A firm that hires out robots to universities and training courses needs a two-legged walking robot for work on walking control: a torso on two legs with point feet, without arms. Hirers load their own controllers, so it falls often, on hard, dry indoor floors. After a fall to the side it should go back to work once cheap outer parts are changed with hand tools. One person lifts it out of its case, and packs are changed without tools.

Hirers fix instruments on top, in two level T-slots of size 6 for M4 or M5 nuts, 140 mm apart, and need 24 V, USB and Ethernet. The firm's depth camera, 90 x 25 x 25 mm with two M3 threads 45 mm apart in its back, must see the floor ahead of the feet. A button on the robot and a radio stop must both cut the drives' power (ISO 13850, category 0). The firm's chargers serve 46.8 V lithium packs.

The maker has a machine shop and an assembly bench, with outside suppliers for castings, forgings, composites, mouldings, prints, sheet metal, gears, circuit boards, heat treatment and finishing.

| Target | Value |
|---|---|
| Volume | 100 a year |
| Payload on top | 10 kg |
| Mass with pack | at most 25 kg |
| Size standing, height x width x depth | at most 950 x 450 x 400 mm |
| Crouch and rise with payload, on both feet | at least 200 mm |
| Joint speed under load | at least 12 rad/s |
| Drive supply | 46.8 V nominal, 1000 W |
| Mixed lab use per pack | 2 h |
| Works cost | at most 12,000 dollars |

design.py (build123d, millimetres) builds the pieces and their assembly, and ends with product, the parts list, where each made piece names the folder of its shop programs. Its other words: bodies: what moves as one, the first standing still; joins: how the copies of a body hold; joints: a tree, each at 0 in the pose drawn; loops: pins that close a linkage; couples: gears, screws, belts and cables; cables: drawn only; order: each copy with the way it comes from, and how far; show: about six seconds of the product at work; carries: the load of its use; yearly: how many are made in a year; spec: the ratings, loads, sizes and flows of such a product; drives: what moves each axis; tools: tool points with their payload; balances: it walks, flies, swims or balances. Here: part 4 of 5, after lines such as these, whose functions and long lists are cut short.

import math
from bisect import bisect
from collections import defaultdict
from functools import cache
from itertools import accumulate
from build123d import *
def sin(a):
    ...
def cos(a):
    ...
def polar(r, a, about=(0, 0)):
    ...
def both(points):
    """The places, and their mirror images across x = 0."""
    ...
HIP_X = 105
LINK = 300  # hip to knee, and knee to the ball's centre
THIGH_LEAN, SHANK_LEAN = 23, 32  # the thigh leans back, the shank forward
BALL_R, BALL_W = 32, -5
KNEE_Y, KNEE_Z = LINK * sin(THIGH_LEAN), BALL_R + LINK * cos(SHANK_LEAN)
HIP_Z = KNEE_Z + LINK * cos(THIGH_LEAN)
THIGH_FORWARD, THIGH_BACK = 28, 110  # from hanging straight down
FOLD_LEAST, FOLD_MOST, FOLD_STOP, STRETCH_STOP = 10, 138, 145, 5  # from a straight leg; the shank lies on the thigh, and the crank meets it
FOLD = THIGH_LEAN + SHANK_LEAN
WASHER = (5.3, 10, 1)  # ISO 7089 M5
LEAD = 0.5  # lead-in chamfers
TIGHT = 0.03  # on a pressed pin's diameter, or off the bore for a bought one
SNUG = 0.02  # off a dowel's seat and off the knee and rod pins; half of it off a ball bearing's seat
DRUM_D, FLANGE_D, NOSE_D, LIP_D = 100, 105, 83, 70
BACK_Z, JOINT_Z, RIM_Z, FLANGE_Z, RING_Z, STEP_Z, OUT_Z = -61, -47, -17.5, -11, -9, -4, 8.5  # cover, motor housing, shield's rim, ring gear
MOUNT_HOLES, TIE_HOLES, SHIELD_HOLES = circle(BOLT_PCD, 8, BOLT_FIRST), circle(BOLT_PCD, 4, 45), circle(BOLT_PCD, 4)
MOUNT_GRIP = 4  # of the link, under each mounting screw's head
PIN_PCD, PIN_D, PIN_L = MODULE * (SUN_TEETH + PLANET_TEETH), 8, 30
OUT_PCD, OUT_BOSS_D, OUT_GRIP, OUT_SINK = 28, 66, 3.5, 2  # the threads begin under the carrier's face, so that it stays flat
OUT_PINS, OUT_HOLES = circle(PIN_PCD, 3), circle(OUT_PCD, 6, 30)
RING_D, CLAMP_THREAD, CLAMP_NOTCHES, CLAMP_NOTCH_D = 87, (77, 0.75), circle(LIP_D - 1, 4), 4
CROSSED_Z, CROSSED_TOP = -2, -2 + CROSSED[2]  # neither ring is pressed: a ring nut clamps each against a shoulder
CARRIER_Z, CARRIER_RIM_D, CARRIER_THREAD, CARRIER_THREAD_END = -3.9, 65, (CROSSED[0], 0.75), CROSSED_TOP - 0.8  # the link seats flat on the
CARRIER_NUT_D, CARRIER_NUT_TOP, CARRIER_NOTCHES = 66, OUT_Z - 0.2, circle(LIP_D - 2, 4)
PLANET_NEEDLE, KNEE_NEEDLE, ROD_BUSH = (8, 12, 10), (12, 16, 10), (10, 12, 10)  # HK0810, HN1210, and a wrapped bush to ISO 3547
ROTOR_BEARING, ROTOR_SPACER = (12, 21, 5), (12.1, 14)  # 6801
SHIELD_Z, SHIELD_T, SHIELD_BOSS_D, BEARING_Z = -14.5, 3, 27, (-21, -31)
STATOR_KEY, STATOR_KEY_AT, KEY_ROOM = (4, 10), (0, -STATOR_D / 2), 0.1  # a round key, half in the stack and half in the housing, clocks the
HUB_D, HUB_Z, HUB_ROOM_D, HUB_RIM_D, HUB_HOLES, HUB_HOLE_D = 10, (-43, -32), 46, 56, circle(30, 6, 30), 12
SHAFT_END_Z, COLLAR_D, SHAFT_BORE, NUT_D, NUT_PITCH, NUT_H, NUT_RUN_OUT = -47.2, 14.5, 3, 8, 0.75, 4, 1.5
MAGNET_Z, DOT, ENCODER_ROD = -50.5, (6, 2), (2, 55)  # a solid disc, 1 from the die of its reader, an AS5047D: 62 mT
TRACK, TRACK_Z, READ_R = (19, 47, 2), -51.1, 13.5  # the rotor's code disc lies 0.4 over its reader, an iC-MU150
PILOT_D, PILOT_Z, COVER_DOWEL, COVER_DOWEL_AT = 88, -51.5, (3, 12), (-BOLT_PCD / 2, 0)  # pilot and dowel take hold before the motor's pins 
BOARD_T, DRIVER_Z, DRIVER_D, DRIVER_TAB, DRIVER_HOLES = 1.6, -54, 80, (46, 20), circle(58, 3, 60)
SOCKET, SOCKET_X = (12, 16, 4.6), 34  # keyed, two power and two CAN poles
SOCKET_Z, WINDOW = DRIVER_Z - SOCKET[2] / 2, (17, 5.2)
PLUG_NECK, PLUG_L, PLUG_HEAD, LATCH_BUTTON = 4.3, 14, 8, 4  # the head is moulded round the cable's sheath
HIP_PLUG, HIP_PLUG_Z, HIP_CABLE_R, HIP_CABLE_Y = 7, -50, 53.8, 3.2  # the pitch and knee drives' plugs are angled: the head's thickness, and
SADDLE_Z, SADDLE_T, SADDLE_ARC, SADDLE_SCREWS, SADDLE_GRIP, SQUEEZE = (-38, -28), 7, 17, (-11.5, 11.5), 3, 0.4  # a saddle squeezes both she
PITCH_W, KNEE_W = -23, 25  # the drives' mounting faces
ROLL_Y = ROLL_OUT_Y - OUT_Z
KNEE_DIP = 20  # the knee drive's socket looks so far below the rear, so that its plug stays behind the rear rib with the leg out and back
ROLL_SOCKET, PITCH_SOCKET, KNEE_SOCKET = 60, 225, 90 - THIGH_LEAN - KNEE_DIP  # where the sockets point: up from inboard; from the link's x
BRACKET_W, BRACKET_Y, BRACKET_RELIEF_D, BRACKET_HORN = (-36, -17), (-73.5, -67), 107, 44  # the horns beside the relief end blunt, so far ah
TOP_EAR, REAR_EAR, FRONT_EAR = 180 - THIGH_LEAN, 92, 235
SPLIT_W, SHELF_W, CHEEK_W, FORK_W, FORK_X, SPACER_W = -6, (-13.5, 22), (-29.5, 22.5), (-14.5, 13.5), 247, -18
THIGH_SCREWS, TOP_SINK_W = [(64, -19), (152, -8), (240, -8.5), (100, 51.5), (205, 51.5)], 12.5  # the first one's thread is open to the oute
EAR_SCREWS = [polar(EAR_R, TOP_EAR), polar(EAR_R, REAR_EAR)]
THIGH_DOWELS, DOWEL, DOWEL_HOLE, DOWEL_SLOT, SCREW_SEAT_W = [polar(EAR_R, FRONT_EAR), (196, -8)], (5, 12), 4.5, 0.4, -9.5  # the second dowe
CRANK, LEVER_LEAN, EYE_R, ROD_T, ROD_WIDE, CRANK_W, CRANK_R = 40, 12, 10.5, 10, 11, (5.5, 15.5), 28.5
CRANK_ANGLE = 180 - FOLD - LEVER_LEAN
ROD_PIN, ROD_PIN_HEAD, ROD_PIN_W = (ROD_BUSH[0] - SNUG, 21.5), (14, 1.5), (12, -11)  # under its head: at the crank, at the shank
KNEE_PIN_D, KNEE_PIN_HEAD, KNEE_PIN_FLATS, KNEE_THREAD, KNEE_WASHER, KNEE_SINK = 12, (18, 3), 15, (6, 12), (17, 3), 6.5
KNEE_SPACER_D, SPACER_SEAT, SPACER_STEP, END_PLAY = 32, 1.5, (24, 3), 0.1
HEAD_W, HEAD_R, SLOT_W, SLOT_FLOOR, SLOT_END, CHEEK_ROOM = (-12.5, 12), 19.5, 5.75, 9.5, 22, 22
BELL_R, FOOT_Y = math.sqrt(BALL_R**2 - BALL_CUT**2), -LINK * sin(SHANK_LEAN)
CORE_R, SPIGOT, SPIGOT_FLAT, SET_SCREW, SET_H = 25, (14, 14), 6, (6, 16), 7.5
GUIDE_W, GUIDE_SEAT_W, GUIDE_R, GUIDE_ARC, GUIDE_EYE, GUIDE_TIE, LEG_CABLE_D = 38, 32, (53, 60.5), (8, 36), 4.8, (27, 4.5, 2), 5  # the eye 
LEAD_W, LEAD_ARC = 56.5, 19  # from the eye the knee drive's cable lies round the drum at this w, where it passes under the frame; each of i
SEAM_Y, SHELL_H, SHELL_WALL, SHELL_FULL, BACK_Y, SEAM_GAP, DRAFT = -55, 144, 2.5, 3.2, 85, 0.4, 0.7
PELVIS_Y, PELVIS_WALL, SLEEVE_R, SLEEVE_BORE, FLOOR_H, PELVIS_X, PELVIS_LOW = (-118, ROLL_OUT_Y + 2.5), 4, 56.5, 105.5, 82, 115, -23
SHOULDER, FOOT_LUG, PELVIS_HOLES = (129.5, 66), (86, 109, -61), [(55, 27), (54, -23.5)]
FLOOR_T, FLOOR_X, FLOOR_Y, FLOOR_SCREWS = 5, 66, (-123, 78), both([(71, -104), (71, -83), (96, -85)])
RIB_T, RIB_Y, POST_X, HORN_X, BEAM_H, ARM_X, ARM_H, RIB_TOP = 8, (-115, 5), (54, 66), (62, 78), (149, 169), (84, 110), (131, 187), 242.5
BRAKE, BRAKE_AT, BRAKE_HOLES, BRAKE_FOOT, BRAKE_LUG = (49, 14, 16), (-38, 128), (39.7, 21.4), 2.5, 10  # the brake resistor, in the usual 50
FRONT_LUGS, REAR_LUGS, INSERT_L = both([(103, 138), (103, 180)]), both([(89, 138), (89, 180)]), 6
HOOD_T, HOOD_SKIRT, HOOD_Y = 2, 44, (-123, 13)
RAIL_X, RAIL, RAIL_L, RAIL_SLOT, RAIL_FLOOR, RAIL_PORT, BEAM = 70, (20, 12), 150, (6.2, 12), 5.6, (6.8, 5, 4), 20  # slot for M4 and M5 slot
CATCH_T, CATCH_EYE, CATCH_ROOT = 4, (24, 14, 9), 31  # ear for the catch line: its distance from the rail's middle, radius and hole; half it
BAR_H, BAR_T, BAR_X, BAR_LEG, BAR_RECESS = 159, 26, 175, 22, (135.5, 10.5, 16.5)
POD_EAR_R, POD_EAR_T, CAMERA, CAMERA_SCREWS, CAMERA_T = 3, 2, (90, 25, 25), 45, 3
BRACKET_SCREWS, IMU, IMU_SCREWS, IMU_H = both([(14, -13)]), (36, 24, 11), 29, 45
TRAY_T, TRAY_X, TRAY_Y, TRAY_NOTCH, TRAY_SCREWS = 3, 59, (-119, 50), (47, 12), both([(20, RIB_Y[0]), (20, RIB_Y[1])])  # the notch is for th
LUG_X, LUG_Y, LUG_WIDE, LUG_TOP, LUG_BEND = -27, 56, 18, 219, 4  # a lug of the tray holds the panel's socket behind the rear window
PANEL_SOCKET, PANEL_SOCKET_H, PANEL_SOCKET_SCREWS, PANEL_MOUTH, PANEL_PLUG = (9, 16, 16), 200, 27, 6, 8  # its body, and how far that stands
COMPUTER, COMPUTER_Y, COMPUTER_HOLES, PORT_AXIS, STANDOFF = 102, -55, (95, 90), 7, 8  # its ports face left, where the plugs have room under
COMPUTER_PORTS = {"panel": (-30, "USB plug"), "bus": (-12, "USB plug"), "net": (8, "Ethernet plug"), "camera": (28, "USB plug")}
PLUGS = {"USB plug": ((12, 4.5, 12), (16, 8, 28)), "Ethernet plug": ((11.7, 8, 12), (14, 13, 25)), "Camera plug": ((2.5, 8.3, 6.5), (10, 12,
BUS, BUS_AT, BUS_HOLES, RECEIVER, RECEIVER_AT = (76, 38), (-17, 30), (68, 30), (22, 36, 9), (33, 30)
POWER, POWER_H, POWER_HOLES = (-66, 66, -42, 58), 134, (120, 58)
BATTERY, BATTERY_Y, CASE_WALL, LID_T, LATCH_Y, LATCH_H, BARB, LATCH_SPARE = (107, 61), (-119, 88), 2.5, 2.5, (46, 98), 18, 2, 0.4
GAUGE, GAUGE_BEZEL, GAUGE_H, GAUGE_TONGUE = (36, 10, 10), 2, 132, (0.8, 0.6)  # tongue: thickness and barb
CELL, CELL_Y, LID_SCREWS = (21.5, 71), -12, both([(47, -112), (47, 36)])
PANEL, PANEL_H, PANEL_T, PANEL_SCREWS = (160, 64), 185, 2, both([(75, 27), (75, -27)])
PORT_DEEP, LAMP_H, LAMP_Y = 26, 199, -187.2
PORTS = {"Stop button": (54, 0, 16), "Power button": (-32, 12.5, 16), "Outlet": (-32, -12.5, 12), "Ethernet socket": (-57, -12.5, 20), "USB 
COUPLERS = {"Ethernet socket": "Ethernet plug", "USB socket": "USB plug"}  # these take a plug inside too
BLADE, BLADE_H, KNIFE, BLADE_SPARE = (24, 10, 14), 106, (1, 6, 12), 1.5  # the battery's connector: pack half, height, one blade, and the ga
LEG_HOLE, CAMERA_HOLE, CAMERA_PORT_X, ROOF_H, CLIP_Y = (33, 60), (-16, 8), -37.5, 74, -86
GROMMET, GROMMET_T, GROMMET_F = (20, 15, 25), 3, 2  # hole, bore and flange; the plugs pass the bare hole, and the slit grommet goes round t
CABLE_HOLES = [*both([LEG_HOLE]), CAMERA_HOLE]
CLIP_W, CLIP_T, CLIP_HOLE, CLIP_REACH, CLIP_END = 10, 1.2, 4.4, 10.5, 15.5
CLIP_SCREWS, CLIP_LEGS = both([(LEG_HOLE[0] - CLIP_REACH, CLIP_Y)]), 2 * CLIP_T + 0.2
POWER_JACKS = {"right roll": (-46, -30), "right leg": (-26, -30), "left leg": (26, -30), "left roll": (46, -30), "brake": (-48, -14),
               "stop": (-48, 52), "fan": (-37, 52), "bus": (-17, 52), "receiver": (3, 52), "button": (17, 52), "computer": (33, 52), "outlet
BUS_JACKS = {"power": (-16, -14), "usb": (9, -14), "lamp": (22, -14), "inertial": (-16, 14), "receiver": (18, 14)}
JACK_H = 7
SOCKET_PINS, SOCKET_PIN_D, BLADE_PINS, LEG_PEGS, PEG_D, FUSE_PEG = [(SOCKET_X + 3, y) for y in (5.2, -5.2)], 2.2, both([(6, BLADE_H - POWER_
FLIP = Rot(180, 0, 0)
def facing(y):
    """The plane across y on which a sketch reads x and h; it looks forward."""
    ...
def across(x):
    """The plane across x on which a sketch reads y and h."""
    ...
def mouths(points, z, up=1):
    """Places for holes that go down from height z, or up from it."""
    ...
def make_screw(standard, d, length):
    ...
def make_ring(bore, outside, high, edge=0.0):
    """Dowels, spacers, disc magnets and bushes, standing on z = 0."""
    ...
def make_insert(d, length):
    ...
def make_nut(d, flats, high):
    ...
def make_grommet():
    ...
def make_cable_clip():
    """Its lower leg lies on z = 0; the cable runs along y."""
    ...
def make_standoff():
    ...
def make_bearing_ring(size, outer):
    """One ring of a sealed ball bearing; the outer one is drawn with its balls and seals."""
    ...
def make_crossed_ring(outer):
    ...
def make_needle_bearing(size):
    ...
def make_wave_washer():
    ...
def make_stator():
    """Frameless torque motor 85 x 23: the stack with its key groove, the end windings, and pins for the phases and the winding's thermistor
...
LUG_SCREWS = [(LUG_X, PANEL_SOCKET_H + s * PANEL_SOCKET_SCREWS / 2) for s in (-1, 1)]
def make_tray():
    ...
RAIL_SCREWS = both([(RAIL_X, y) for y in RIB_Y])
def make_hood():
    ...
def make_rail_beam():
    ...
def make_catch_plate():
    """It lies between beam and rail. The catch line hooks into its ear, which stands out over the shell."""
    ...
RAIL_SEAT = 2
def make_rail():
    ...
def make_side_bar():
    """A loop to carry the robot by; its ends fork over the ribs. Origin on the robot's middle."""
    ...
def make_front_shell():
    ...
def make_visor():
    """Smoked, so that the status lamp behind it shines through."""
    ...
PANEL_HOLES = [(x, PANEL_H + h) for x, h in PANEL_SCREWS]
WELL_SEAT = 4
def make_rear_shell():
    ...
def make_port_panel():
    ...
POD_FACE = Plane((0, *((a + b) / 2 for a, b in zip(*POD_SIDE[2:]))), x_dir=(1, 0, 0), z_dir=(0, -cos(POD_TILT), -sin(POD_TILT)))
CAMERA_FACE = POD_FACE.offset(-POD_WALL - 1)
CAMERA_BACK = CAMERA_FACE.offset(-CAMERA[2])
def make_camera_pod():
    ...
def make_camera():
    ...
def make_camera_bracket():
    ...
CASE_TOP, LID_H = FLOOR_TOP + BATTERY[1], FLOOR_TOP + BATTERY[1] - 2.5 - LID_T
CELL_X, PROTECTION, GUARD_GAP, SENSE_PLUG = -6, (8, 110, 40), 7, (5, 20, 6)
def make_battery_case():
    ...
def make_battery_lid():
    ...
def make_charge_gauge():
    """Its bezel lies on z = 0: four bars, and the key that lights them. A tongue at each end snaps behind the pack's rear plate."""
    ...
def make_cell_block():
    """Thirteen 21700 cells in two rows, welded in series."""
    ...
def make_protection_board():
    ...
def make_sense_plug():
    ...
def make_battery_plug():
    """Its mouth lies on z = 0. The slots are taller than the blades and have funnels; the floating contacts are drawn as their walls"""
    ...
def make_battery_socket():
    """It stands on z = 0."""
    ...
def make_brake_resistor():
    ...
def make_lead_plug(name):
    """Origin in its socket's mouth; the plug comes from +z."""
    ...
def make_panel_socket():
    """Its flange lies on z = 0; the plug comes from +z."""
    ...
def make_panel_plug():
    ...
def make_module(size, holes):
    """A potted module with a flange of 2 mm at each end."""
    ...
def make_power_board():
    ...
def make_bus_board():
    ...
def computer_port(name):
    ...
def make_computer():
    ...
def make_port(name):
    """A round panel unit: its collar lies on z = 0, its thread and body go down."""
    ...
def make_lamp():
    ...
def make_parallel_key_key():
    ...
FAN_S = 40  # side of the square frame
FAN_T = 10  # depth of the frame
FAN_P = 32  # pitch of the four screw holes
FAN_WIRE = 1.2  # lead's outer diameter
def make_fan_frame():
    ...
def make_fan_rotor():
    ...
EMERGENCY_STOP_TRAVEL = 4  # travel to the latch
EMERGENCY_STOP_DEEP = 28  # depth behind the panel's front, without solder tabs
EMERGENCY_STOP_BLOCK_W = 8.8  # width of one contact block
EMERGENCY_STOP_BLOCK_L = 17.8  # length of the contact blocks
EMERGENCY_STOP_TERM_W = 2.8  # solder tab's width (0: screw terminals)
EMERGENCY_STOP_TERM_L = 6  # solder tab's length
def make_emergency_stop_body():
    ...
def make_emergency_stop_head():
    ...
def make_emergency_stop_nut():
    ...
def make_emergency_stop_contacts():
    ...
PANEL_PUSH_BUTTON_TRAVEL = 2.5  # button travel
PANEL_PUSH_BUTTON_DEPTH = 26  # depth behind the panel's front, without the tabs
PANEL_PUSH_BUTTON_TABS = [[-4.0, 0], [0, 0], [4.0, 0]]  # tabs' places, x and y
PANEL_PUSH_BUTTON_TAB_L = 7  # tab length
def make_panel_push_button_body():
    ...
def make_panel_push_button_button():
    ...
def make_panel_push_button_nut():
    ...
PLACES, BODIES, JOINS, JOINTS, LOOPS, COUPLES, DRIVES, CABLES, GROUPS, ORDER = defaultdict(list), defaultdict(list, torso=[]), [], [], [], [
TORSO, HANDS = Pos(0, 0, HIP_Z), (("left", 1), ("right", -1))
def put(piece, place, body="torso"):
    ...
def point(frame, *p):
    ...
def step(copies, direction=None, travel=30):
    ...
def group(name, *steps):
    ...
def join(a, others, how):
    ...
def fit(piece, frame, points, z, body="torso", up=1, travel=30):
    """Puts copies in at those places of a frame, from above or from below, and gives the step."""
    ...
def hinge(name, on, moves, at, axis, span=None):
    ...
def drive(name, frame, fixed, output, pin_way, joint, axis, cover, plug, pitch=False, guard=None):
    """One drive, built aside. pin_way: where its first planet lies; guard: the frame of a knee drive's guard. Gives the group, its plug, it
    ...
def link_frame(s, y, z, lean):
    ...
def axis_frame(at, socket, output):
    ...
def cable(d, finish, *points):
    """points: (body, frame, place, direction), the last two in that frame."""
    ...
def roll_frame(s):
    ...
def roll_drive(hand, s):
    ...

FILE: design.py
def leg(hand, s, roll_output):
    hip, thigh, crank, rod, shank = (f"{hand} {link}" for link in ("hip", "thigh", "crank", "rod", "shank"))
    H, T, S = link_frame(s, 0, HIP_Z, 0), link_frame(s, 0, HIP_Z, THIGH_LEAN), link_frame(s, KNEE_Y, KNEE_Z, -SHANK_LEAN)
    C, R = T * Rot(0, 0, CRANK_ANGLE), T * Pos(*polar(CRANK, CRANK_ANGLE))
    outward, inward, centre = (s, 0, 0), (-s, 0, 0), [s * HIP_X, 0, HIP_Z]

    def at(frame, p=(0, 0), w=0, up=1):
        """A place on a link with its z outward, or inward."""
        return frame * mouths([p], s * w, s * up)[0]

    def fix(piece, frame, points, w, body, up=1, travel=30):
        return fit(piece, frame, points, s * w, body, s * up, travel)

    hinge(f"{hand} hip pitch", hip, thigh, centre, [1, 0, 0], [-THIGH_FORWARD - THIGH_LEAN, THIGH_BACK - THIGH_LEAN])
    hinge(f"{hand} knee", thigh, shank, point(S, 0, 0, 0), [-1, 0, 0], [FOLD_LEAST - FOLD, FOLD_MOST - FOLD])
    hinge(crank, thigh, crank, centre, [-1, 0, 0])
    hinge(rod, crank, rod, point(R, 0, 0, 0), [-1, 0, 0])
    LOOPS.append({"between": [rod, shank], "at": point(S, *LEVER, 0), "axis": [1, 0, 0]})

    # hip bracket and pitch drive
    ORDER.extend([step(put(f"Hip bracket {hand}", H, hip), (0, 1, 0), 30), fit("Screw M5x20", roll_output, OUT_HOLES, BRACKET_Y[1] - ROLL_Y, hip)])
    pitch = axis_frame(point(H, 0, 0, s * PITCH_W), way(H, *polar(1, PITCH_SOCKET), 0), outward)
    unit, pitch_plug, _, out = drive(f"{hand} hip pitch", pitch, hip, thigh, way(T, 1, 0, 0), f"{hand} hip pitch", [1, 0, 0], "Pitch drive cover", "Hip plug", pitch=True)
    inner = put(f"Inner thigh {hand}", T, thigh)
    wired = group(f"{hand} wired pitch drive", step(unit), pitch_plug, step(put("Cable clamp", pitch, hip), way(pitch, 1, 0, 0), 10),
                  *(fit("Button screw M3x8", pitch * place, [(0, 0)], SADDLE_GRIP, hip, travel=15) for place in saddle_screws(DRUM_D / 2)))
    ORDER.extend([{"put": [wired], "path": [[-21 * s, 0, 0], [0, 130, 0]]}, fit("Screw M4x30", pitch, MOUNT_HOLES, MOUNT_GRIP, hip, travel=40),
                  step(inner, outward, 40), fit("Screw M5x14", out, OUT_HOLES, OUT_Z + OUT_GRIP, thigh)])

    # shank and foot
    bone, sole = put(f"Shank {hand}", S, shank), S * Pos(0, 0, (s - 1) * BALL_W) * SOLE.location
    cups = [put("Knee bearing", at(S, w=w), shank) for w in (HEAD_W[1] - SPACER_SEAT - LEAD - KNEE_NEEDLE[2], HEAD_W[0] + SPACER_SEAT + LEAD)]
    spacers = [put("Outer knee spacer", at(S, w=HEAD_W[1]), shank), put("Inner knee spacer", at(S, w=HEAD_W[0], up=-1), shank)]
    core, tread = put("Foot core", sole, shank), put("Foot tread", sole, shank)
    grub = put("Set screw M6x16", sole * Pos(SPIGOT_FLAT + SET_SCREW[1], 0, SET_H) * Rot(0, 90, 0), shank)
    bar, bushes = put("Push rod", R, rod), fit("Rod bearing", R, [(0, 0), (LINK, 0)], -ROD_T / 2, rod, travel=15)
    lever, crank_pin, lever_pin = put(f"Crank {hand}", C, crank), put("Rod pin", at(C, (CRANK, 0), ROD_PIN_W[0], -1), crank), put("Rod pin", at(S, LEVER, ROD_PIN_W[1]), shank)
    join(bone, [*cups, *spacers, lever_pin], "press")
    join(bar, bushes["put"], "press")
    join(lever, crank_pin, "press")
    join(tread, core, "overmould")
    linkage = group(f"{hand} push rod", step(bar), bushes, step(lever, way(C, 0, 1, 0), 25), step(crank_pin, outward, 30))  # both pins are pressed in on the bench
    lower = group(f"{hand} lower leg", step(bone), step(cups[0], outward, 20), step(cups[1], inward, 20), step(spacers[0], outward, 10), step(spacers[1], inward, 10),
                  step(group(f"{hand} foot", step(core), step(tread, (0, 0, -1), 50)), (0, 0, -1), 20), step(grub, (0, 1, 0), 30), step(linkage, way(T, -1, 0, 0), 30), step(lever_pin, inward, 30))

    # knee drive in the outer half of the thigh
    knee = axis_frame(point(T, 0, 0, s * KNEE_W), way(T, *polar(1, KNEE_SOCKET), 0), inward)
    unit, knee_plug, _, out = drive(f"{hand} knee", knee, thigh, crank, way(C, -1, 0, 0), crank, [-1, 0, 0], f"Knee drive cover {hand}", "Knee plug", guard=knee * Rot(0, 0, -s * KNEE_DIP))
    outer, dowels = put(f"Outer thigh {hand}", T, thigh), fix("Dowel 5x12", T, THIGH_DOWELS, SPLIT_W + DOWEL[1] - 4, thigh, -1, 15)
    join(outer, dowels["put"], "press")
    half = group(f"{hand} outer thigh", step(outer), dowels, step(put(f"Cable guide {hand}", T, thigh), outward, 20), fix("Screw M4x16", T, EAR_SCREWS[:1], GUIDE_SEAT_W, thigh),
                 step(unit, outward, 30), fit("Screw M4x30", knee, MOUNT_HOLES, MOUNT_GRIP, thigh, travel=45), step(lower, inward, 60),
                 fit("Screw M5x14", out, OUT_HOLES, OUT_Z + OUT_GRIP, crank), step(put("Knee pin", at(T, (LINK, 0)), thigh), outward, 55))
    ORDER.extend([step(half, outward, 70), fix("Knee washer", S, [(0, 0)], KNEE_PIN_END, thigh, -1, 15),
                  fix("Button screw M6x12", S, [(0, 0)], KNEE_PIN_END - KNEE_WASHER[1], thigh, -1, 25), fix("Screw M4x12", T, [*THIGH_SCREWS, *EAR_SCREWS], SCREW_SEAT_W, thigh, -1, 30), knee_plug])

    # the leg's cables: power board to roll drive, power board to pitch drive, and on to the knee drive
    def torso(x, y, h, dx, dy, dh, body="torso"):
        return body, TORSO, (s * x, y, h), (s * dx, dy, dh)

    def link(p, w, v, dw):
        return thigh, T, (*p, s * w), (*v, s * dw)

    def clamped(y, way):
        """From the hip plug through the saddle, or back."""
        return [(hip, pitch, (x, s * y, z), (0, 0, way)) for x, z in zip((HIP_CABLE_R, SADDLE_CABLE_X, SADDLE_CABLE_X), (HIP_PLUG_Z, *SADDLE_Z))][::way]

    eye_r, eye_angle = GUIDE_R[1] - 2.5, TOP_EAR - GUIDE_ARC[1]
    tail, eye, hole = SOCKET_X + SOCKET[0] + PLUG_L, polar(eye_r, eye_angle), LEG_HOLE
    bends = [*((eye_r - (eye_r - HIP_CABLE_R) * (1 - cos(t)) / 2, eye_angle - LEAD_ARC * (1 - cos(t)), GUIDE_W + (LEAD_W - GUIDE_W) * sin(t), t) for t in (45, 90)),
             *((HIP_CABLE_R, KNEE_SOCKET + LEAD_ARC * (1 - cos(t)), LEAD_W + (KNEE_W - HIP_PLUG_Z - LEAD_W) * (1 - sin(t)), t) for t in (90, 45))]  # t: how far the cable has turned from the axis
    round_drum = [link(polar(r, a), w, polar(sin(t), a - 90), cos(t)) for r, a, w, t in bends]
    clipped = [torso(hole[0], CLIP_Y + k * CLIP_W / 2, ROOF_H - CLIP_T - LEG_CABLE_D / 2, 0, 1, 0) for k in (-1, 1)]
    cable(LEG_CABLE_D, "black rubber", torso(*power_jack("left roll"), 0, -1, 0), torso(55, -167, 84, 0.5, 0, -0.9), ("torso", roll_frame(s), (tail, 0, SOCKET_Z), (-1, 0, 0)))
    roll_loop = [torso(14, -54, 65, -0.5, 0.6, -0.9), torso(30, -56, 40, 0.6, -0.4, 0.1, hip), torso(55, -59, 64, 0.7, 0.5, 0.3, hip), torso(70, -46, 55, 0.1, 0.2, -0.5, hip)]  # rolling out draws it straight
    pitch_loop = [torso(72, -35, 67, -0.1, 0.5, 0.7, hip), torso(73, 10, 69, 0, 1, -0.2, hip), torso(78, 55, 56, 1, 0.6, -0.3, thigh), torso(99, 52, 55, 0.5, -0.5, 0.2, thigh)]  # swinging forward draws it straight
    cable(LEG_CABLE_D, "black rubber", torso(*power_jack("left leg"), 0, -1, 0), torso(27, -160, 84, 0.1, 0, -1), torso(hole[0], -138, hole[1] + 4, 0, 1, 0), torso(hole[0], PELVIS_Y[0] + PELVIS_WALL, hole[1] + 4, 0, 1, 0),
          *clipped, *roll_loop, *clamped(HIP_CABLE_Y, -1))
    cable(LEG_CABLE_D, "black rubber", *clamped(-HIP_CABLE_Y, 1), *pitch_loop,
          link(eye, SHELF_W[1], (0, 0), 1), link(eye, GUIDE_W, (0, 0), 1), *round_drum, (thigh, knee, (HIP_CABLE_R, 0, HIP_PLUG_Z), (0, 0, -1)))


POWER_FACE, DECK = RIB_Y[0] - RIB_T / 2 - STANDOFF - BOARD_T, TRAY_TOP + STANDOFF + BOARD_T
LUG_PLACE = TORSO * facing(LUG_Y + TRAY_T).location * Pos(LUG_X, PANEL_SOCKET_H) * Rot(0, 180, 0)
COMPUTER_PLACE = TORSO * Pos(0, COMPUTER_Y, DECK - BOARD_T) * Rot(0, 0, -90)


def power_jack(name):
    x, h = POWER_JACKS[name]
    return x, POWER_FACE - JACK_H, POWER_H + h


def torso_cables():
    up, down, ahead, behind, left, right = (0, 0, 1), (0, 0, -1), (0, -1, 0), (0, 1, 0), (1, 0, 0), (-1, 0, 0)

    def lead(d, finish, leaves, arrives, *points):
        """A cable that runs smoothly through the points."""
        ways = [leaves, *(Vector(b) - Vector(a) for a, b in zip(points, points[2:])), arrives]
        cable(d, finish, *(("torso", TORSO, p, v) for p, v in zip(points, ways)))

    def pair(d, finish, leaves, arrives, ends, *points):
        """Two wires side by side, each to its own terminal."""
        for s, colour, end in zip((-1, 1), (finish, "black plastic"), ends):
            lead(d, colour, leaves, arrives, *((x + s * 0.6 * d, y, h) for x, y, h in points), end)

    def over(name, h):
        """From a jack of the power board round its top edge."""
        x, y, low = power_jack(name)
        return (x, y, low), (x, y - (h - low) / 2, (h + low) / 2), (x, y, h), (x, RIB_Y[0] + 10, h)

    def bus(name):
        return BUS_AT[0] + BUS_JACKS[name][0], BUS_AT[1] + BUS_JACKS[name][1], DECK + JACK_H

    def port(name, deep=PORT_DEEP, x=0, h=0):
        return x - PORTS[name][0], BACK_Y + PANEL_T - deep, PANEL_H + PORTS[name][1] + h

    def coupler(name):
        return port(name, PORT_DEEP + PLUGS[COUPLERS[name]][1][2])

    def computer(name, h=217):
        """From a plug in the computer up, and back in through the hood's skirt."""
        across_board, plug = COMPUTER_PORTS[name]
        x, y, low = COMPUTER / 2 + PLUGS[plug][1][2], COMPUTER_Y - across_board, DECK + PORT_AXIS
        return (x, y, low), (x + (h - low) / 2, y, (h + low) / 2), (x, y, h)

    def pole(row, plugged=False):
        """Between a pair of poles, at the back of the panel's socket or of its plug."""
        return LUG_X, LUG_Y + TRAY_T + PANEL_MOUTH + (PANEL_PLUG if plugged else -PANEL_SOCKET[2]), PANEL_SOCKET_H + (row - 1.5) * PANEL_SOCKET[1] / 4

    def poles(row, d):
        x, y, h = pole(row)
        return [(x + s * 0.6 * d, y, h) for s in (-1, 1)]

    receiver, tabs = (*RECEIVER_AT, TRAY_TOP + RECEIVER[2]), EMERGENCY_STOP_BLOCK_L / 2 - 0.8 * EMERGENCY_STOP_TERM_W
    pair(FAN_WIRE, "red plastic", ahead, behind, poles(0, FAN_WIRE), *over("fan", 214), (-35, -20, 203), (-37, 25, 196))
    pair(1.5, "yellow plastic", ahead, behind, poles(1, 1.5), *over("stop", 206), (-43, -20, 201), (-27, 20, 195))
    pair(1.5, "orange plastic", ahead, behind, poles(2, 1.5), *over("button", 213), (0, -30, 209), (-21, 22, 204))
    lead(4, "red plastic", ahead, behind, *over("outlet", 223), (4, -40, 228), (-22, 21, 216), pole(3))
    lead(4, "grey plastic", ahead, down, *over("bus", 214), (-30, -30, 216), (-36, 2, 212), bus("power"))
    lead(3, "yellow plastic", ahead, down, *over("receiver", 220), (22, -20, 218), (receiver[0], 14, 205), (receiver[0], receiver[1] - 5, receiver[2]))
    lead(4, "red plastic", ahead, down, *over("computer", 214)[:3], (30, -108, 210), (28, COMPUTER_Y - 43, DECK))

    # the rear panel's leads, each with slack for the 70 mm that the panel is held off while it is plugged in
    pair(FAN_WIRE, "red plastic", behind, (1, 0.6, 0), [(-FAN_S / 2, BACK_Y - FAN_WIRE, PANEL_H + s * 0.6 * FAN_WIRE) for s in (-1, 1)],
         pole(0, True), (-34, 80, 189), (-37, 68, 171), (-33, 55, 161), (-26, 67, 159), (-29, 76, 173), (-26, 79, 180))
    pair(1.5, "yellow plastic", behind, behind, [port("Stop button", EMERGENCY_STOP_DEEP + EMERGENCY_STOP_TERM_L, -EMERGENCY_STOP_BLOCK_W / 2, s * tabs) for s in (-1, 1)],
         pole(1, True), (-35, 80, 206), (-43, 67, 220), (-52, 48, 215), (-56, 40, 196))
    pair(1.5, "orange plastic", behind, behind, [port("Power button", PANEL_PUSH_BUTTON_DEPTH + PANEL_PUSH_BUTTON_TAB_L, x) for x, _ in PANEL_PUSH_BUTTON_TABS[:2]],
         pole(2, True), (-22, 80, 211), (-7, 73, 221), (21, 58, 226), (35, 42, 211))
    pair(1.8, "red plastic", behind, (0.3, 1, -0.3), [port("Outlet", x=s * 2) for s in (-1, 1)], pole(3, True), (-28, 78, 220), (-12, 60, 222), (9, 55, 211), (20, 55, 190))
    lead(4, "blue plastic", left, behind, *computer("panel"), (47, -28, 209), (18, -21, 212), (17, 2, 209), (48, 9, 202), coupler("USB socket"))
    lead(4, "grey plastic", left, behind, *computer("net"), (49, -65, 208), (22, -64, 206), (11, -41, 203), (41, -18, 204), (51, -1, 193), (55, 18, 177), coupler("Ethernet socket"))
    lead(3, "black plastic", left, down, *computer("bus", 223), (50, -39, 224), (10, -12, 222), (-7, 12, 206), bus("usb"))
    for s in (-1, 1):  # round the power board's edge to the brake resistor's lugs
        (x, y, h), lug = power_jack("brake"), (-FOOT_X - (RIB_T + BRAKE[2] + 1) / 2, BRAKE_AT[0] + s * (BRAKE[0] / 2 + BRAKE_LUG - 2), BRAKE_AT[1])
        lead(2.5, "white silicone", ahead, left, (x + 2.5 * s, y, h), (-61 - s, y - 14 - 3 * s, h), (-77 - 2 * s, y + 6, h), (-87 - 2 * s, lug[1] - 22, h + 3), (-85, lug[1] - 4, lug[2]), lug)
    lead(2.4, "white plastic", up, down, bus("receiver"), (9, 42, 199), (26, 37, 197), (receiver[0], receiver[1] + 5, receiver[2]))
    pair(1, "green plastic", up, ahead, [(s * 1.2, LAMP_Y + 4, LAMP_H) for s in (-1, 1)], bus("lamp"), (5, 13, 205), (2, -10, 222), (-4, -120, 229), (0, -165, 212))

    # in the battery: the end cells and the sense harness to the protection board, and on to the blade connector
    low, end, x = FLOOR_TOP + CASE_WALL, 3 * (CELL[0] - 0.2), CELL_X + CELL[1] / 2 + GUARD_GAP
    top, nose = low + PROTECTION[2], (x, CELL_Y - PROTECTION[1] / 2)
    lead(3, "red silicone", (1, 0, 0), down, (CELL_X + CELL[1] / 2, CELL_Y - end, low + CELL[0] / 2), (45, -76, 114), (43, -70, 134), (x, -52, top))
    lead(3, "black silicone", up, down, (CELL_X - CELL[1] / 2 + 3, CELL_Y + end + 4, low + CELL[0] - 0.8), (-32, 54, 126), (-16, 49, 135), (28, 28, 140), (x, 22, top))
    pair(1, "red plastic", ahead, ahead, [(x + s, CELL_Y + PROTECTION[1] / 2, top - 8) for s in (-1, 1)], (0, BATTERY_Y[1] - GAUGE[2], GAUGE_H), (18, 66, 126))
    lead(4, "white plastic", right, (-1, 0, -0.5), (x - SENSE_PLUG[0] / 2, CELL_Y, top + SENSE_PLUG[2] / 2), (14, CELL_Y + 4, top + 5), (CELL_X, CELL_Y + end / 6, low + CELL[0] + end / 3 * cos(30)))
    for (pin, _), finish, h in zip(BLADE_PINS, ("red silicone", "black silicone"), (116, 124)):
        lead(3, finish, ahead, (0, -1, -0.6), (*nose, h), (30, -84, h), (pin + 7, -92, h - 3), (pin, BATTERY_Y[0] + BLADE[2], BLADE_H))
    hole, wall = (LEG_HOLE[0] - 1, LEG_HOLE[1] - 3), PELVIS_Y[0] + PELVIS_WALL
    lead(3, "white plastic", behind, down, (0, wall + IMU[2], IMU_H), (9, -91, 53), (25, -96, 57), (hole[0], wall, hole[1]), (hole[0] - 3, -131, hole[1] + 1), (13, -156, 83), (9, -168, 140), (9, -164, 200),
         (9, -125, 233), (-22, -10, 231), (-37, 38, 212), bus("inertial"))
    grip = PLUGS["Camera plug"][1]
    lead(4, "blue plastic", left, right, tuple(CAMERA_BACK.from_local_coords((CAMERA_PORT_X + grip[0] / 2, 0, 3.5 - grip[2]))), (-19, -132, 12), (CAMERA_HOLE[0], wall - 2, CAMERA_HOLE[1]), (-13, -98, 15), (-9, -88, 40), (-22, -95, 57),
         (-hole[0], wall, hole[1]), (3 - hole[0], -131, hole[1] + 1), (-13, -156, 83), (-7, -168, 140), (-7, -164, 198), (-2, -135, 230), (28, -98, 235), (60, -84, 224), *computer("camera", 222)[::-1])


def torso_frame():
    """The frame with its boards, built aside."""
    up, ahead, behind = (0, 0, 1), (0, -1, 0), (0, 1, 0)
    rib_face, tray = TORSO * facing(RIB_Y[0] - RIB_T / 2).location, TORSO * Pos(0, 0, TRAY_TOP)
    power = rib_face * Pos(0, POWER_H, STANDOFF)
    board, blade = put("Power board", power), put("Battery socket", power * Pos(0, BLADE_H - POWER_H) * FLIP)
    join(board, blade, "solder")
    brace = TORSO * across(-FOOT_X).location
    steps = [step(put("Floor", TORSO * Pos(0, 0, FLOOR_H))), step([put("Brace", TORSO * across(s * FOOT_X).location) for _, s in HANDS], up), fit("Sunk screw M5x12", TORSO, BRACE_FEET, FLOOR_H, up=-1),
             *(step(put("Rib", TORSO * facing(y).location), side) for y, side in zip(RIB_Y, (ahead, behind))),
             *(fit("Screw M4x16", TORSO * facing(y).location, BRACE_SCREWS, s * RIB_T / 2, up=s) for y, s in zip(RIB_Y, (1, -1))), fit("Sunk screw M5x12", TORSO, RIB_FEET, FLOOR_H, up=-1),
             fit("Brake resistor", brace, [BRAKE_AT], -RIB_T / 2, up=-1), fit("Button screw M3x8", brace, BRAKE_SCREWS, -RIB_T / 2 - BRAKE_FOOT, up=-1),
             step(put("Tray", TORSO * Pos(0, 0, BEAM_H[1])), up, 90), fit("Button screw M3x8", tray, TRAY_SCREWS, 0), fit("Standoff", tray, [*COMPUTER_SCREWS, *BUS_SCREWS], 0),
             step([put("Computer", COMPUTER_PLACE), put("Bus board", tray * Pos(*BUS_AT, STANDOFF)), put("Receiver", tray * Pos(*RECEIVER_AT))], up, 90),
             fit("Button screw M3x6", tray, [*COMPUTER_SCREWS, *BUS_SCREWS], STANDOFF + BOARD_T), fit("Button screw M3x6", tray, RECEIVER_SCREWS, 2),
             step(put("Panel socket", LUG_PLACE), behind, 20), fit("Button screw M3x6", LUG_PLACE, [(0, h - PANEL_SOCKET_H) for _, h in LUG_SCREWS], 2),
             fit("Standoff", rib_face, POWER_SCREWS, 0), step(group("power board", step(board), step(blade, behind, 15)), ahead), fit("Button screw M3x6", rib_face, POWER_SCREWS, STANDOFF + BOARD_T)]
    return group("frame", *steps)


def torso_skin():
    up, ahead, behind = (0, 0, 1), (0, -1, 0), (0, 1, 0)
    back = TORSO * facing(BACK_Y).location * Rot(0, 180, 0)
    sides = [TORSO * Plane((0, 0, 0), x_dir=(0, 1, 0), z_dir=(s, 0, 0)).location for s in (1, -1)]

    plugs = [put(plug, COMPUTER_PLACE * computer_port(name)) for name, (_, plug) in COMPUTER_PORTS.items()]
    join("Computer-1", plugs, "press")
    ORDER.extend([step(torso_frame(), up), fit("Screw M5x14", TORSO, FLOOR_SCREWS, FLOOR_TOP, travel=180), step(plugs, (1, 0, 0), 20), step(put("Hood", TORSO), up, 60),
                  *(fit("Button screw M4x8", side, [(y, s * SKIRT_H) for y in RIB_Y], HORN_X[1] + HOOD_T) for side, s in zip(sides, (1, -1)))])
    rails = [TORSO * Pos(s * RAIL_X, SEAM_Y, HOOD_TOP) for s in (1, -1)]
    ORDER.extend([step([put("Rail beam", at) for at in rails], up), step([put("Catch plate", at * Pos(0, 0, BEAM) * Rot(0, 0, 90 - 90 * s)) for at, s in zip(rails, (1, -1))], up),
                  step([put("Rail", at * Pos(0, 0, BEAM + CATCH_T)) for at in rails], up), fit("Screw M4x35", TORSO, RAIL_SCREWS, HOOD_TOP + BEAM + CATCH_T + RAIL_SEAT, travel=50)])

    shell, visor = put("Front shell", TORSO), put("Visor", TORSO)
    lugs = TORSO * facing(RIB_Y[0] - RIB_T / 2).location
    inserts = fit("Insert M4", lugs, FRONT_LUGS, 0, up=-1, travel=15)
    join(shell, inserts["put"], "press")
    lamp = put("Status lamp", TORSO * facing(LAMP_Y).location * Pos(0, LAMP_H))
    join(shell, [visor, lamp], "glue")
    ORDER.append(step(group("face", step(shell), inserts, step(visor, ahead), step(lamp, behind, 10)), ahead, 130))
    for s in (1, -1):
        ORDER.append({"put": fit("Screw M4x14", lugs, [p for p in FRONT_LUGS if s * p[0] > 0], -RIB_T, up=-1)["put"], "path": [[0, 80, 0], [60 * s, 0, 0]]})

    panel = back * Pos(0, PANEL_H, PANEL_T)
    steps = [step(put("Port panel", back * Pos(0, PANEL_H)))]
    for name, (x, h, d) in PORTS.items():
        at, button = panel * Pos(x, h), name.endswith("button")
        nut = put(f"{name} nut", at) if button else put(f"Panel nut M{d}", at * Pos(0, 0, -PANEL_T) * FLIP)
        steps += [step([unit := put(name, at), *([put(f"{name} head", at, name.lower())] if button else [])], behind, 40), step(nut, ahead, 35)]
        if name in COUPLERS:
            steps.append(step(plug := put(COUPLERS[name], at * Pos(0, 0, -PORT_DEEP) * FLIP), ahead, 20))
            join(unit, plug, "press")
        if button:
            travel = EMERGENCY_STOP_TRAVEL if name == "Stop button" else PANEL_PUSH_BUTTON_TRAVEL
            JOINTS.append({"name": name.lower(), "type": "slide", "on": "torso", "moves": name.lower(), "at": point(at, 0, 0, 2), "axis": list(ahead), "range": [0, travel]})
    fan = panel * Pos(0, 0, -PANEL_T) * FLIP * Rot(0, 0, 90)
    hinge("fan", "torso", "fan", point(fan, 0, 0, FAN_T / 2), list(ahead))
    steps += [step(put("Stop button contacts", panel * Pos(*PORTS["Stop button"][:2])), ahead), step([put("Fan frame", fan), put("Fan rotor", fan, "fan")], ahead, 15), fit("Tapping screw 4.8x9.5", panel, corners((FAN_P, FAN_P)), 0)]
    shell, inserts = put("Rear shell", TORSO), fit("Insert M3", back, PANEL_HOLES, 0, travel=15)
    join(shell, inserts["put"], "press")
    plug = put("Panel plug", LUG_PLACE)  # the panel is wired to it on the bench; it goes in through the window, while the panel is held off on its leads' slack
    join("Panel socket-1", plug, "press")  # it latches
    ORDER.extend([step(group("back", step(shell), inserts), behind, 150), fit("Screw M4x12", back, REAR_LUGS, RIB_Y[1] + RIB_T / 2 + WELL_SEAT - BACK_Y, travel=90),
                  step(plug, behind, 30), step(group("panel", *steps), behind, 70), fit("Button screw M3x6", back, PANEL_HOLES, PANEL_T)])
    for side, s in zip(sides, (1, -1)):
        holes = [(y, s * BAR_H) for y in RIB_Y]
        ORDER.extend([step(put("Side bar", TORSO * Pos(0, SEAM_Y, BAR_H) * Rot(0, 0, 90 - 90 * s)), (s, 0, 0), 35),
                      fit("Washer M5", side, holes, BAR_RECESS[0], travel=50), fit("Screw M5x35", side, holes, BAR_RECESS[0] + WASHER[2], travel=80)])

    case, lid = put("Battery case", TORSO), put("Battery lid", TORSO * Pos(0, 0, LID_H))
    floor = TORSO * Pos(CELL_X, CELL_Y, FLOOR_TOP + CASE_WALL)
    cells, guard = put("Cell block", floor), put("Protection board", floor * Pos(CELL[1] / 2 + GUARD_GAP, 0, 0))
    blade, sense = put("Battery plug", TORSO * facing(BATTERY_Y[0]).location * Pos(0, BLADE_H)), put("Sense plug", floor * Pos(CELL[1] / 2 + GUARD_GAP, 0, PROTECTION[2]))
    gauge = put("Charge gauge", TORSO * facing(BATTERY_Y[1]).location * Rot(0, 180, 0) * Pos(0, GAUGE_H))
    join(case, [cells, guard, blade], "glue")
    join(gauge, case, "snap")
    join(guard, sense, "press")
    join(case, shell, "snap")
    ORDER.append(step(group("battery", step(case), step(blade, ahead, 25), step(gauge, behind, 15), step([cells, guard], up, 65), step(sense, up, 20), step(lid, up, 10), fit("Tapping screw 2.9x9.5", TORSO, LID_SCREWS, LID_H + LID_T)), behind, 215))


def pelvis_unit():
    """The pelvis with its grommets, and under its roof a clip for each leg's moving cable."""
    pelvis, wall, roof = put("Pelvis", TORSO), TORSO * facing(PELVIS_Y[0]).location, TORSO * Pos(0, CLIP_Y, ROOF_H)
    ORDER.append(step(pelvis))
    ORDER.append(grommets := fit("Grommet 20", wall, CABLE_HOLES, GROMMET_T - PELVIS_WALL, travel=8))
    join(pelvis, grommets["put"], "snap")
    clips = [put("Cable clip", roof * Pos(s * LEG_HOLE[0], 0) * Rot(0, 0, 90 + 90 * s) * FLIP) for _, s in HANDS]
    ORDER.extend([fit("Screw M4x16", TORSO, CLIP_SCREWS, FLOOR_H), step(clips, (0, 0, -1), 15), fit("Lock nut M4", TORSO, CLIP_SCREWS, ROOF_H - CLIP_LEGS, up=-1, travel=10)])


def camera_pod():
    wall, ahead = TORSO * facing(PELVIS_Y[0]).location, (0, -1, 0)
    camera, back = put("Depth camera", TORSO * CAMERA_FACE.location), TORSO * CAMERA_BACK.location
    plug = fit("Camera plug", back, [(CAMERA_PORT_X, 0)], 0, up=-1, travel=10)
    join(camera, plug["put"], "press")
    eye = group("camera", step(put("Camera bracket", TORSO)), step(camera, tuple(POD_FACE.z_dir)), fit("Button screw M3x6", back, both([(CAMERA_SCREWS / 2, 0)]), -CAMERA_T, up=-1), plug)
    ORDER.extend([step(eye, ahead), fit("Button screw M3x8", wall, BRACKET_SCREWS, -PELVIS_WALL, up=-1, travel=50),
                  step(put("Camera pod", TORSO), ahead, 60), fit("Button screw M2.5x6", wall, both(PELVIS_HOLES), POD_EAR_T, travel=60),
                  fit("Inertial unit", wall, [(0, IMU_H)], -PELVIS_WALL, up=-1, travel=50), fit("Button screw M3x6", wall, both([(IMU_SCREWS / 2, IMU_H)]), -PELVIS_WALL - 2, up=-1, travel=50)])


def stance(seconds, left=(0, 0), right=(0, 0), sway=0, spread=0):
    move = {}
    for (hand, s), (ahead, lift) in zip(HANDS, (left, right)):
        y, drop = KNEE_Y + FOOT_Y - ahead, HIP_Z - BALL_R - lift
        half = math.degrees(math.acos(math.hypot(y, drop) / (2 * LINK)))
        move |= {f"{hand} hip roll": s * sway + spread, f"{hand} hip pitch": round(math.degrees(math.atan2(y, drop)) + half - THIGH_LEAN, 1), f"{hand} knee": round(2 * half - FOLD, 1)}
    return {"move": move, "seconds": seconds}


def copies(piece, shape):
    return [place * shape for place in PLACES[piece]]


def made(folder, material, finish, **more):
    return {"folder": folder, "material": material, "finish": finish, **more}


def bought(name, material, finish, grams, **more):
    return {"bought": name, "material": material, "finish": finish, "grams": grams, **more}


def thread(male, d, pitch, z0, z1, at=(0, 0)):
    return {"male": male, "d": d, "pitch": pitch, "from": [*at, z0], "to": [*at, z1]}


if __name__ == "__main__":
    pelvis_unit()
    roll_outputs = [roll_drive(hand, s) for hand, s in HANDS]
    camera_pod()
    for (hand, s), output in zip(HANDS, roll_outputs):
        leg(hand, s, output)
    torso_skin()
    torso_cables()
    assembly = Compound(children=[
        *copies("Pelvis", make_pelvis()),  # Pelvis

        *copies("Floor", make_floor()),  # Floor
        *copies("Rib", make_rib()),  # Rib
        *copies("Brace", make_brace()),  # Brace
        *copies("Tray", make_tray()),  # Tray
        *copies("Hood", make_hood()),  # Hood
        *copies("Rail beam", make_rail_beam()),  # Rail beam
        *copies("Catch plate", make_catch_plate()),  # Catch plate
        *copies("Rail", make_rail()),  # Rail
        *copies("Side bar", make_side_bar()),  # Side bar
        *copies("Front shell", make_front_shell()),  # Front shell
        *copies("Rear shell", make_rear_shell()),  # Rear shell
        *copies("Visor", make_visor()),  # Visor
        *copies("Port panel", make_port_panel()),  # Port panel
        *copies("Camera pod", make_camera_pod()),  # Camera pod
        *copies("Camera bracket", make_camera_bracket()),  # Camera bracket
        *copies("Battery case", make_battery_case()),  # Battery case
        *copies("Battery lid", make_battery_lid()),  # Battery lid
        *copies("Power board", make_power_board()),  # Power board
        *copies("Bus board", make_bus_board()),  # Bus board
        *copies("Driver board", make_driver_board()),  # Driver board
        *copies("Motor housing", make_motor_housing()),  # Motor housing
        *copies("Grey motor housing", make_grey_motor_housing()),  # Grey motor housing
        *copies("Roll drive cover", make_roll_cover()),  # Roll drive cover
        *copies("Pitch drive cover", make_cover()),  # Pitch drive cover
        *copies("Knee drive cover left", make_knee_cover_left()),  # Knee drive cover left
        *copies("Knee drive cover right", make_knee_cover_right()),  # Knee drive cover right
        *copies("Gear housing", make_gear_housing()),  # Gear housing
        *copies("Shield", make_shield()),  # Shield
        *copies("Grey shield", make_shield()),  # Grey shield
        *copies("Clamp ring", make_clamp_ring()),  # Clamp ring
        *copies("Ring gear", make_ring_gear()),  # Ring gear
        *copies("Planet", make_planet()),  # Planet
        *copies("Sun gear", make_sun()),  # Sun gear
        *copies("Carrier", make_carrier()),  # Carrier
        *copies("Carrier nut", make_carrier_nut()),  # Carrier nut
        *copies("Magnet holder", make_magnet_holder()),  # Magnet holder
        *copies("Rotor shaft", make_rotor_shaft()),  # Rotor shaft
        *copies("Rotor hub", make_rotor_hub()),  # Rotor hub
        *copies("Roll cap", make_roll_cap()),  # Roll cap
        *copies("Knee guard", make_knee_guard()),  # Knee guard
        *copies("Cable clamp", make_cable_clamp()),  # Cable clamp
        *copies("Hip bracket left", make_hip_bracket_left()),  # Hip bracket left
        *copies("Inner thigh left", make_inner_thigh_left()),  # Inner thigh left
        *copies("Outer thigh left", make_outer_thigh_left()),  # Outer thigh left
        *copies("Shank left", make_shank_left()),  # Shank left
        *copies("Cable guide left", make_cable_guide_left()),  # Cable guide left
        *copies("Hip bracket right", make_hip_bracket_right()),  # Hip bracket right
        *copies("Inner thigh right", make_inner_thigh_right()),  # Inner thigh right
        *copies("Outer thigh right", make_outer_thigh_right()),  # Outer thigh right
        *copies("Shank right", make_shank_right()),  # Shank right
        *copies("Cable guide right", make_cable_guide_right()),  # Cable guide right
        *copies("Crank left", make_crank_left()),  # Crank left
        *copies("Crank right", make_crank_right()),  # Crank right
        *copies("Push rod", make_push_rod()),  # Push rod
        *copies("Rod pin", make_rod_pin()),  # Rod pin
        *copies("Knee pin", make_knee_pin()),  # Knee pin
        *copies("Outer knee spacer", make_knee_spacer(FORK_W[1] - HEAD_W[1])),  # Outer knee spacer
        *copies("Inner knee spacer", make_knee_spacer(HEAD_W[0] - SPACER_W)),  # Inner knee spacer
        *copies("Foot core", make_foot_core()),  # Foot core
        *copies("Foot tread", make_foot_tread()),  # Foot tread
        *copies("Motor stator", make_stator()),  # Motor stator
        *copies("Motor rotor", make_rotor()),  # Motor rotor
        *copies("Output bearing outer ring", make_crossed_ring(True)),  # Output bearing outer ring
        *copies("Output bearing inner ring", make_crossed_ring(False)),  # Output bearing inner ring
        *copies("Rotor bearing outer ring", make_bearing_ring(ROTOR_BEARING, True)),  # Rotor bearing outer ring
        *copies("Rotor bearing inner ring", make_bearing_ring(ROTOR_BEARING, False)),  # Rotor bearing inner ring
        *copies("Knee bearing", make_needle_bearing(KNEE_NEEDLE)),  # Knee bearing
        *copies("Planet bearing", make_needle_bearing(PLANET_NEEDLE)),  # Planet bearing
        *copies("Rod bearing", make_ring(ROD_BUSH[0] + SNUG, ROD_BUSH[1] + TIGHT, ROD_BUSH[2], 0.3)),  # Rod bearing
        *copies("Wave washer", make_wave_washer()),  # Wave washer
        *copies("Planet pin", make_ring(0, PIN_D, PIN_L, LEAD)),  # Planet pin
        *copies("Dowel 5x12", make_ring(0, *DOWEL, LEAD)),  # Dowel 5x12
        *copies("Dowel 4x10", make_ring(0, *STATOR_KEY, LEAD)),  # Dowel 4x10
        *copies("Dowel 3x12", make_ring(0, *COVER_DOWEL, LEAD)),  # Dowel 3x12
        *copies("Key", make_parallel_key_key()),  # Key
        *copies("Rotor nut", make_nut(NUT_D, 13, NUT_H)),  # Rotor nut
        *copies("Rotor spacer", make_ring(*ROTOR_SPACER, BEARING_Z[0] - BEARING_Z[1] - ROTOR_BEARING[2])),  # Rotor spacer
        *copies("Rotor shim", make_ring(*ROTOR_SPACER, BEARING_Z[1] - HUB_Z[1])),  # Rotor shim
        *copies("Knee washer", make_ring(6.4, KNEE_WASHER[0], KNEE_WASHER[1])),  # Knee washer
        *copies("Encoder rod", make_ring(0, *ENCODER_ROD, 0.2)),  # Encoder rod
        *copies("Encoder magnet", make_ring(0, *DOT)),  # Encoder magnet
        *copies("Encoder ring", make_ring(*TRACK, 0.3)),  # Encoder ring
        *copies("Drive socket", make_socket()),  # Drive socket
        *copies("Drive plug", make_plug()),  # Drive plug
        *copies("Hip plug", make_hip_plug()),  # Hip plug
        *copies("Knee plug", make_hip_plug()),  # Knee plug
        *copies("Panel socket", make_panel_socket()),  # Panel socket
        *copies("Panel plug", make_panel_plug()),  # Panel plug
        *copies("Phase socket", make_pin_socket("Phase socket")),  # Phase socket
        *copies("Sensor socket", make_pin_socket("Sensor socket")),  # Sensor socket
        *copies("Gap pad", make_gap_pad()),  # Gap pad
        *copies("Brake resistor", make_brake_resistor()),  # Brake resistor
        *copies("USB plug", make_lead_plug("USB plug")),  # USB plug
        *copies("Ethernet plug", make_lead_plug("Ethernet plug")),  # Ethernet plug
        *copies("Camera plug", make_lead_plug("Camera plug")),  # Camera plug
        *copies("Grommet 20", make_grommet()),  # Grommet 20
        *copies("Cable clip", make_cable_clip()),  # Cable clip
        *copies("Cell block", make_cell_block()),  # Cell block
        *copies("Protection board", make_protection_board()),  # Protection board
        *copies("Sense plug", make_sense_plug()),  # Sense plug
        *copies("Charge gauge", make_charge_gauge()),  # Charge gauge
        *copies("Battery plug", make_battery_plug()),  # Battery plug
        *copies("Battery socket", make_battery_socket()),  # Battery socket
        *copies("Computer", make_computer()),  # Computer
        *copies("Receiver", make_module(RECEIVER, [(0, y - RECEIVER_AT[1]) for _, y in RECEIVER_SCREWS])),  # Receiver
        *copies("Inertial unit", make_module(IMU, both([(IMU_SCREWS / 2, 0)]))),  # Inertial unit
        *copies("Depth camera", make_camera()),  # Depth camera
        *copies("Fan frame", make_fan_frame()),  # Fan frame
        *copies("Fan rotor", make_fan_rotor()),  # Fan rotor
        *copies("Stop button", make_emergency_stop_body()),  # Stop button
        *copies("Stop button head", make_emergency_stop_head()),  # Stop button head
        *copies("Stop button nut", make_emergency_stop_nut()),  # Stop button nut
        *copies("Stop button contacts", make_emergency_stop_contacts()),  # Stop button contacts
        *copies("Power button", make_panel_push_button_body()),  # Power button
        *copies("Power button head", make_panel_push_button_button()),  # Power button head
        *copies("Power button nut", make_panel_push_button_nut()),  # Power button nut
        *copies("Status lamp", make_lamp()),  # Status lamp
        *copies("Outlet", make_port("Outlet")),  # Outlet
        *copies("Ethernet socket", make_port("Ethernet socket")),  # Ethernet socket
        *copies("USB socket", make_port("USB socket")),  # USB socket
        *copies("Panel nut M12", make_nut(12, 15, 3)),  # Panel nut M12
        *copies("Panel nut M20", make_nut(20, 23, 3)),  # Panel nut M20
        *copies("Lock nut M4", make_nut(4, 7, 5)),  # Lock nut M4
        *copies("Washer M5", make_ring(*WASHER)),  # Washer M5
        *copies("Standoff", make_standoff()),  # Standoff
        *copies("Insert M3", make_insert(3, 5)),  # Insert M3
        *copies("Insert M4", make_insert(4, INSERT_L)),  # Insert M4
        *copies("Screw M2.5x12", make_screw("ISO4762", 2.5, 12)),  # Screw M2.5x12
        *copies("Screw M3x55", make_screw("ISO4762", 3, 55)),  # Screw M3x55
        *copies("Screw M4x12", make_screw("ISO4762", 4, 12)),  # Screw M4x12
        *copies("Screw M4x14", make_screw("ISO4762", 4, 14)),  # Screw M4x14
        *copies("Screw M4x16", make_screw("ISO4762", 4, 16)),  # Screw M4x16
        *copies("Screw M4x30", make_screw("ISO4762", 4, 30)),  # Screw M4x30
        *copies("Screw M4x35", make_screw("ISO4762", 4, 35)),  # Screw M4x35
        *copies("Screw M5x14", make_screw("ISO4762", 5, 14)),  # Screw M5x14
        *copies("Screw M5x20", make_screw("ISO4762", 5, 20)),  # Screw M5x20
        *copies("Screw M5x35", make_screw("ISO4762", 5, 35)),  # Screw M5x35
        *copies("Button screw M2.5x6", make_screw("ISO7380", 2.5, 6)),  # Button screw M2.5x6
        *copies("Button screw M3x6", make_screw("ISO7380", 3, 6)),  # Button screw M3x6
        *copies("Button screw M3x8", make_screw("ISO7380", 3, 8)),  # Button screw M3x8
        *copies("Button screw M4x8", make_screw("ISO7380", 4, 8)),  # Button screw M4x8
        *copies("Button screw M6x12", make_screw("ISO7380", 6, 12)),  # Button screw M6x12
        *copies("Sunk screw M2.5x6", make_screw("ISO10642", 2.5, 6)),  # Sunk screw M2.5x6
        *copies("Sunk screw M5x12", make_screw("ISO10642", 5, 12)),  # Sunk screw M5x12
        *copies("Set screw M6x16", make_screw("ISO4026", 6, 16)),  # Set screw M6x16
        *copies("Tapping screw 2.9x9.5", make_screw("TAPPING", 2.9, 9.5)),  # Tapping screw 2.9x9.5
        *copies("Tapping screw 4.8x9.5", make_screw("TAPPING", 4.8, 9.5)),  # Tapping screw 4.8x9.5
    ])

AL6061, AL7075, SHEET, PROFILE = "aluminium 6061-T6", "aluminium 7075-T6", "aluminium 5052-H32", "aluminium 6063-T6"
GEAR_STEEL, TOUGH_STEEL = "case-hardening steel 16MnCr5", "alloy steel 42CrMo4"
SILVER, BLACK, SHELL, DYED = "#b4b4b4 anodised aluminium", "#333333 anodised aluminium", "#b4b4b4 paint", "#333333 plastic"
MOTOR, STOP, BUTTON = "frameless torque motor 85 x 23, bore 51, 2.4 N m, with key groove, thermistor and plug pins", "emergency stop button 16 mm, 30 mm head, twist release, 1 NC", "panel push button 16 mm, latching, flush, 3 A"
OUTPUT_BEARING = "crossed roller bearing CRBS 608 V UU, 60 x 76 x 8, full complement, sealed, 11.7 kN"
STRIDE, LIFT, SQUAT, PAYLOAD = 90, 80, 255, 10
STEP_LEFT = [stance(0.25, (0, LIFT), sway=3), stance(0.25, (STRIDE, 10), (-STRIDE, 10))]
STEP_RIGHT = [stance(0.25, right=(0, LIFT), sway=-3), stance(0.25, (-STRIDE, 10), (STRIDE, 10))]

product = {
    "name": "Point-foot biped robot",
    "yearly": 100,
    "pieces": {
        "Pelvis": made("pelvis", AL6061, SILVER),
        "Floor": made("floor", AL6061, SILVER),
        "Rib": made("rib", AL6061, SILVER),
        "Brace": made("brace", AL6061, SILVER),
        "Tray": made("tray", SHEET, SILVER),
        "Hood": made("hood", SHEET, SILVER),
        "Rail beam": made("rail_beam", PROFILE, SILVER),
        "Catch plate": made("catch_plate", AL7075, SILVER),
        "Rail": made("rail", PROFILE, "#3a3a3a anodised aluminium"),
        "Side bar": made("side_bar", "PA12", "#f0701e paint"),
        "Front shell": made("front_shell", "PC-ABS", SHELL, inside="black paint"),
        "Rear shell": made("rear_shell", "PC-ABS", SHELL, inside="black paint"),
        "Visor": made("visor", "PC", "#262626 plastic"),
        "Port panel": made("port_panel", SHEET, BLACK),
        "Camera pod": made("camera_pod", "PA12", SHELL),
        "Camera bracket": made("camera_bracket", SHEET, SILVER),
        "Battery case": made("battery_case", "PA12", DYED),
        "Battery lid": made("battery_lid", "PA12", DYED),
        "Power board": made("power_board", "FR4", "green"),
        "Bus board": made("bus_board", "FR4", "green"),
        "Driver board": made("driver_board", "FR4", "green"),
        "Motor housing": made("motor_housing", AL6061, BLACK),
        "Grey motor housing": made("grey_motor_housing", AL6061, SILVER),
        "Roll drive cover": made("roll_drive_cover", AL6061, BLACK),
        "Pitch drive cover": made("pitch_drive_cover", AL6061, SILVER),
        "Knee drive cover left": made("knee_drive_cover_left", AL6061, BLACK),
        "Knee drive cover right": made("knee_drive_cover_right", AL6061, BLACK),
        "Gear housing": made("gear_housing", AL6061, SILVER, threads=[thread(False, *CLAMP_THREAD, OUT_Z, CLAMP_THREAD_END)]),
        "Shield": made("shield", AL6061, BLACK),
        "Grey shield": made("shield", AL6061, SILVER),
        "Clamp ring": made("clamp_ring", "stainless steel 304", "stainless steel", threads=[thread(True, *CLAMP_THREAD, CROSSED_TOP, OUT_Z)]),
        "Ring gear": made("ring_gear", TOUGH_STEEL, "blackened steel"),
        "Planet": made("planet", GEAR_STEEL, "steel"),
        "Sun gear": made("sun_gear", GEAR_STEEL, "steel"),
        "Carrier": made("carrier", AL7075, SILVER, threads=[thread(True, *CARRIER_THREAD, OUT_Z, CARRIER_THREAD_END)]),
        "Carrier nut": made("carrier_nut", "stainless steel 304", "stainless steel", threads=[thread(False, *CARRIER_THREAD, CROSSED_TOP, CARRIER_NUT_TOP)]),
        "Magnet holder": made("magnet_holder", "brass C360", "brass"),
        "Rotor shaft": made("rotor_shaft", TOUGH_STEEL, "steel"),
        "Rotor hub": made("rotor_hub", AL7075, "aluminium"),
        "Roll cap": made("roll_cap", "PA12", DYED),
        "Knee guard": made("knee_guard", AL6061, BLACK),
        "Cable clamp": made("cable_clamp", "PA12", DYED),
        "Hip bracket left": made("hip_bracket_left", AL7075, SILVER),
        "Inner thigh left": made("inner_thigh_left", AL7075, SILVER),
        "Outer thigh left": made("outer_thigh_left", AL7075, SILVER),
        "Shank left": made("shank_left", AL7075, SILVER),
        "Cable guide left": made("cable_guide_left", "PA12", SHELL),
        "Hip bracket right": made("hip_bracket_right", AL7075, SILVER),
        "Inner thigh right": made("inner_thigh_right", AL7075, SILVER),
        "Outer thigh right": made("outer_thigh_right", AL7075, SILVER),
        "Shank right": made("shank_right", AL7075, SILVER),
        "Cable guide right": made("cable_guide_right", "PA12", SHELL),
        "Crank left": made("crank_left", AL7075, BLACK),
        "Crank right": made("crank_right", AL7075, BLACK),
        "Push rod": made("push_rod", AL7075, "#5a5a5a anodised aluminium"),
        "Rod pin": made("rod_pin", GEAR_STEEL, "blackened steel"),
        "Knee pin": made("knee_pin", GEAR_STEEL, "blackened steel"),
        "Outer knee spacer": made("outer_knee_spacer", "acetal (POM)", DYED),
        "Inner knee spacer": made("inner_knee_spacer", "acetal (POM)", DYED),
        "Foot core": made("foot_core", AL6061, "aluminium"),
        "Foot tread": made("foot_tread", "rubber NR", "#262626 rubber"),
        "Motor stator": bought(MOTOR, "laminated silicon steel, copper", "copper", 464),
        "Motor rotor": bought(MOTOR, "steel ring with neodymium magnets", "nickel", 191),
        "Output bearing outer ring": bought(OUTPUT_BEARING, "bearing steel", "ground steel", 50),
        "Output bearing inner ring": bought(OUTPUT_BEARING, "bearing steel", "ground steel", 40),
        "Rotor bearing outer ring": {"bought": "BEARING 6801"},
        "Rotor bearing inner ring": {"bought": "BEARING 6801"},
        "Knee bearing": bought("full-complement drawn cup needle bearing HN1210, 12 x 16 x 10", "bearing steel", "bright steel", 5.3),
        "Planet bearing": bought("drawn cup needle bearing HK0810, 8 x 12 x 10", "bearing steel", "bright steel", 3.2),
        "Rod bearing": bought("wrapped bush 10 x 12 x 10, steel with bronze and PTFE lining, 25 kN", "steel", "bright steel", 2.5),
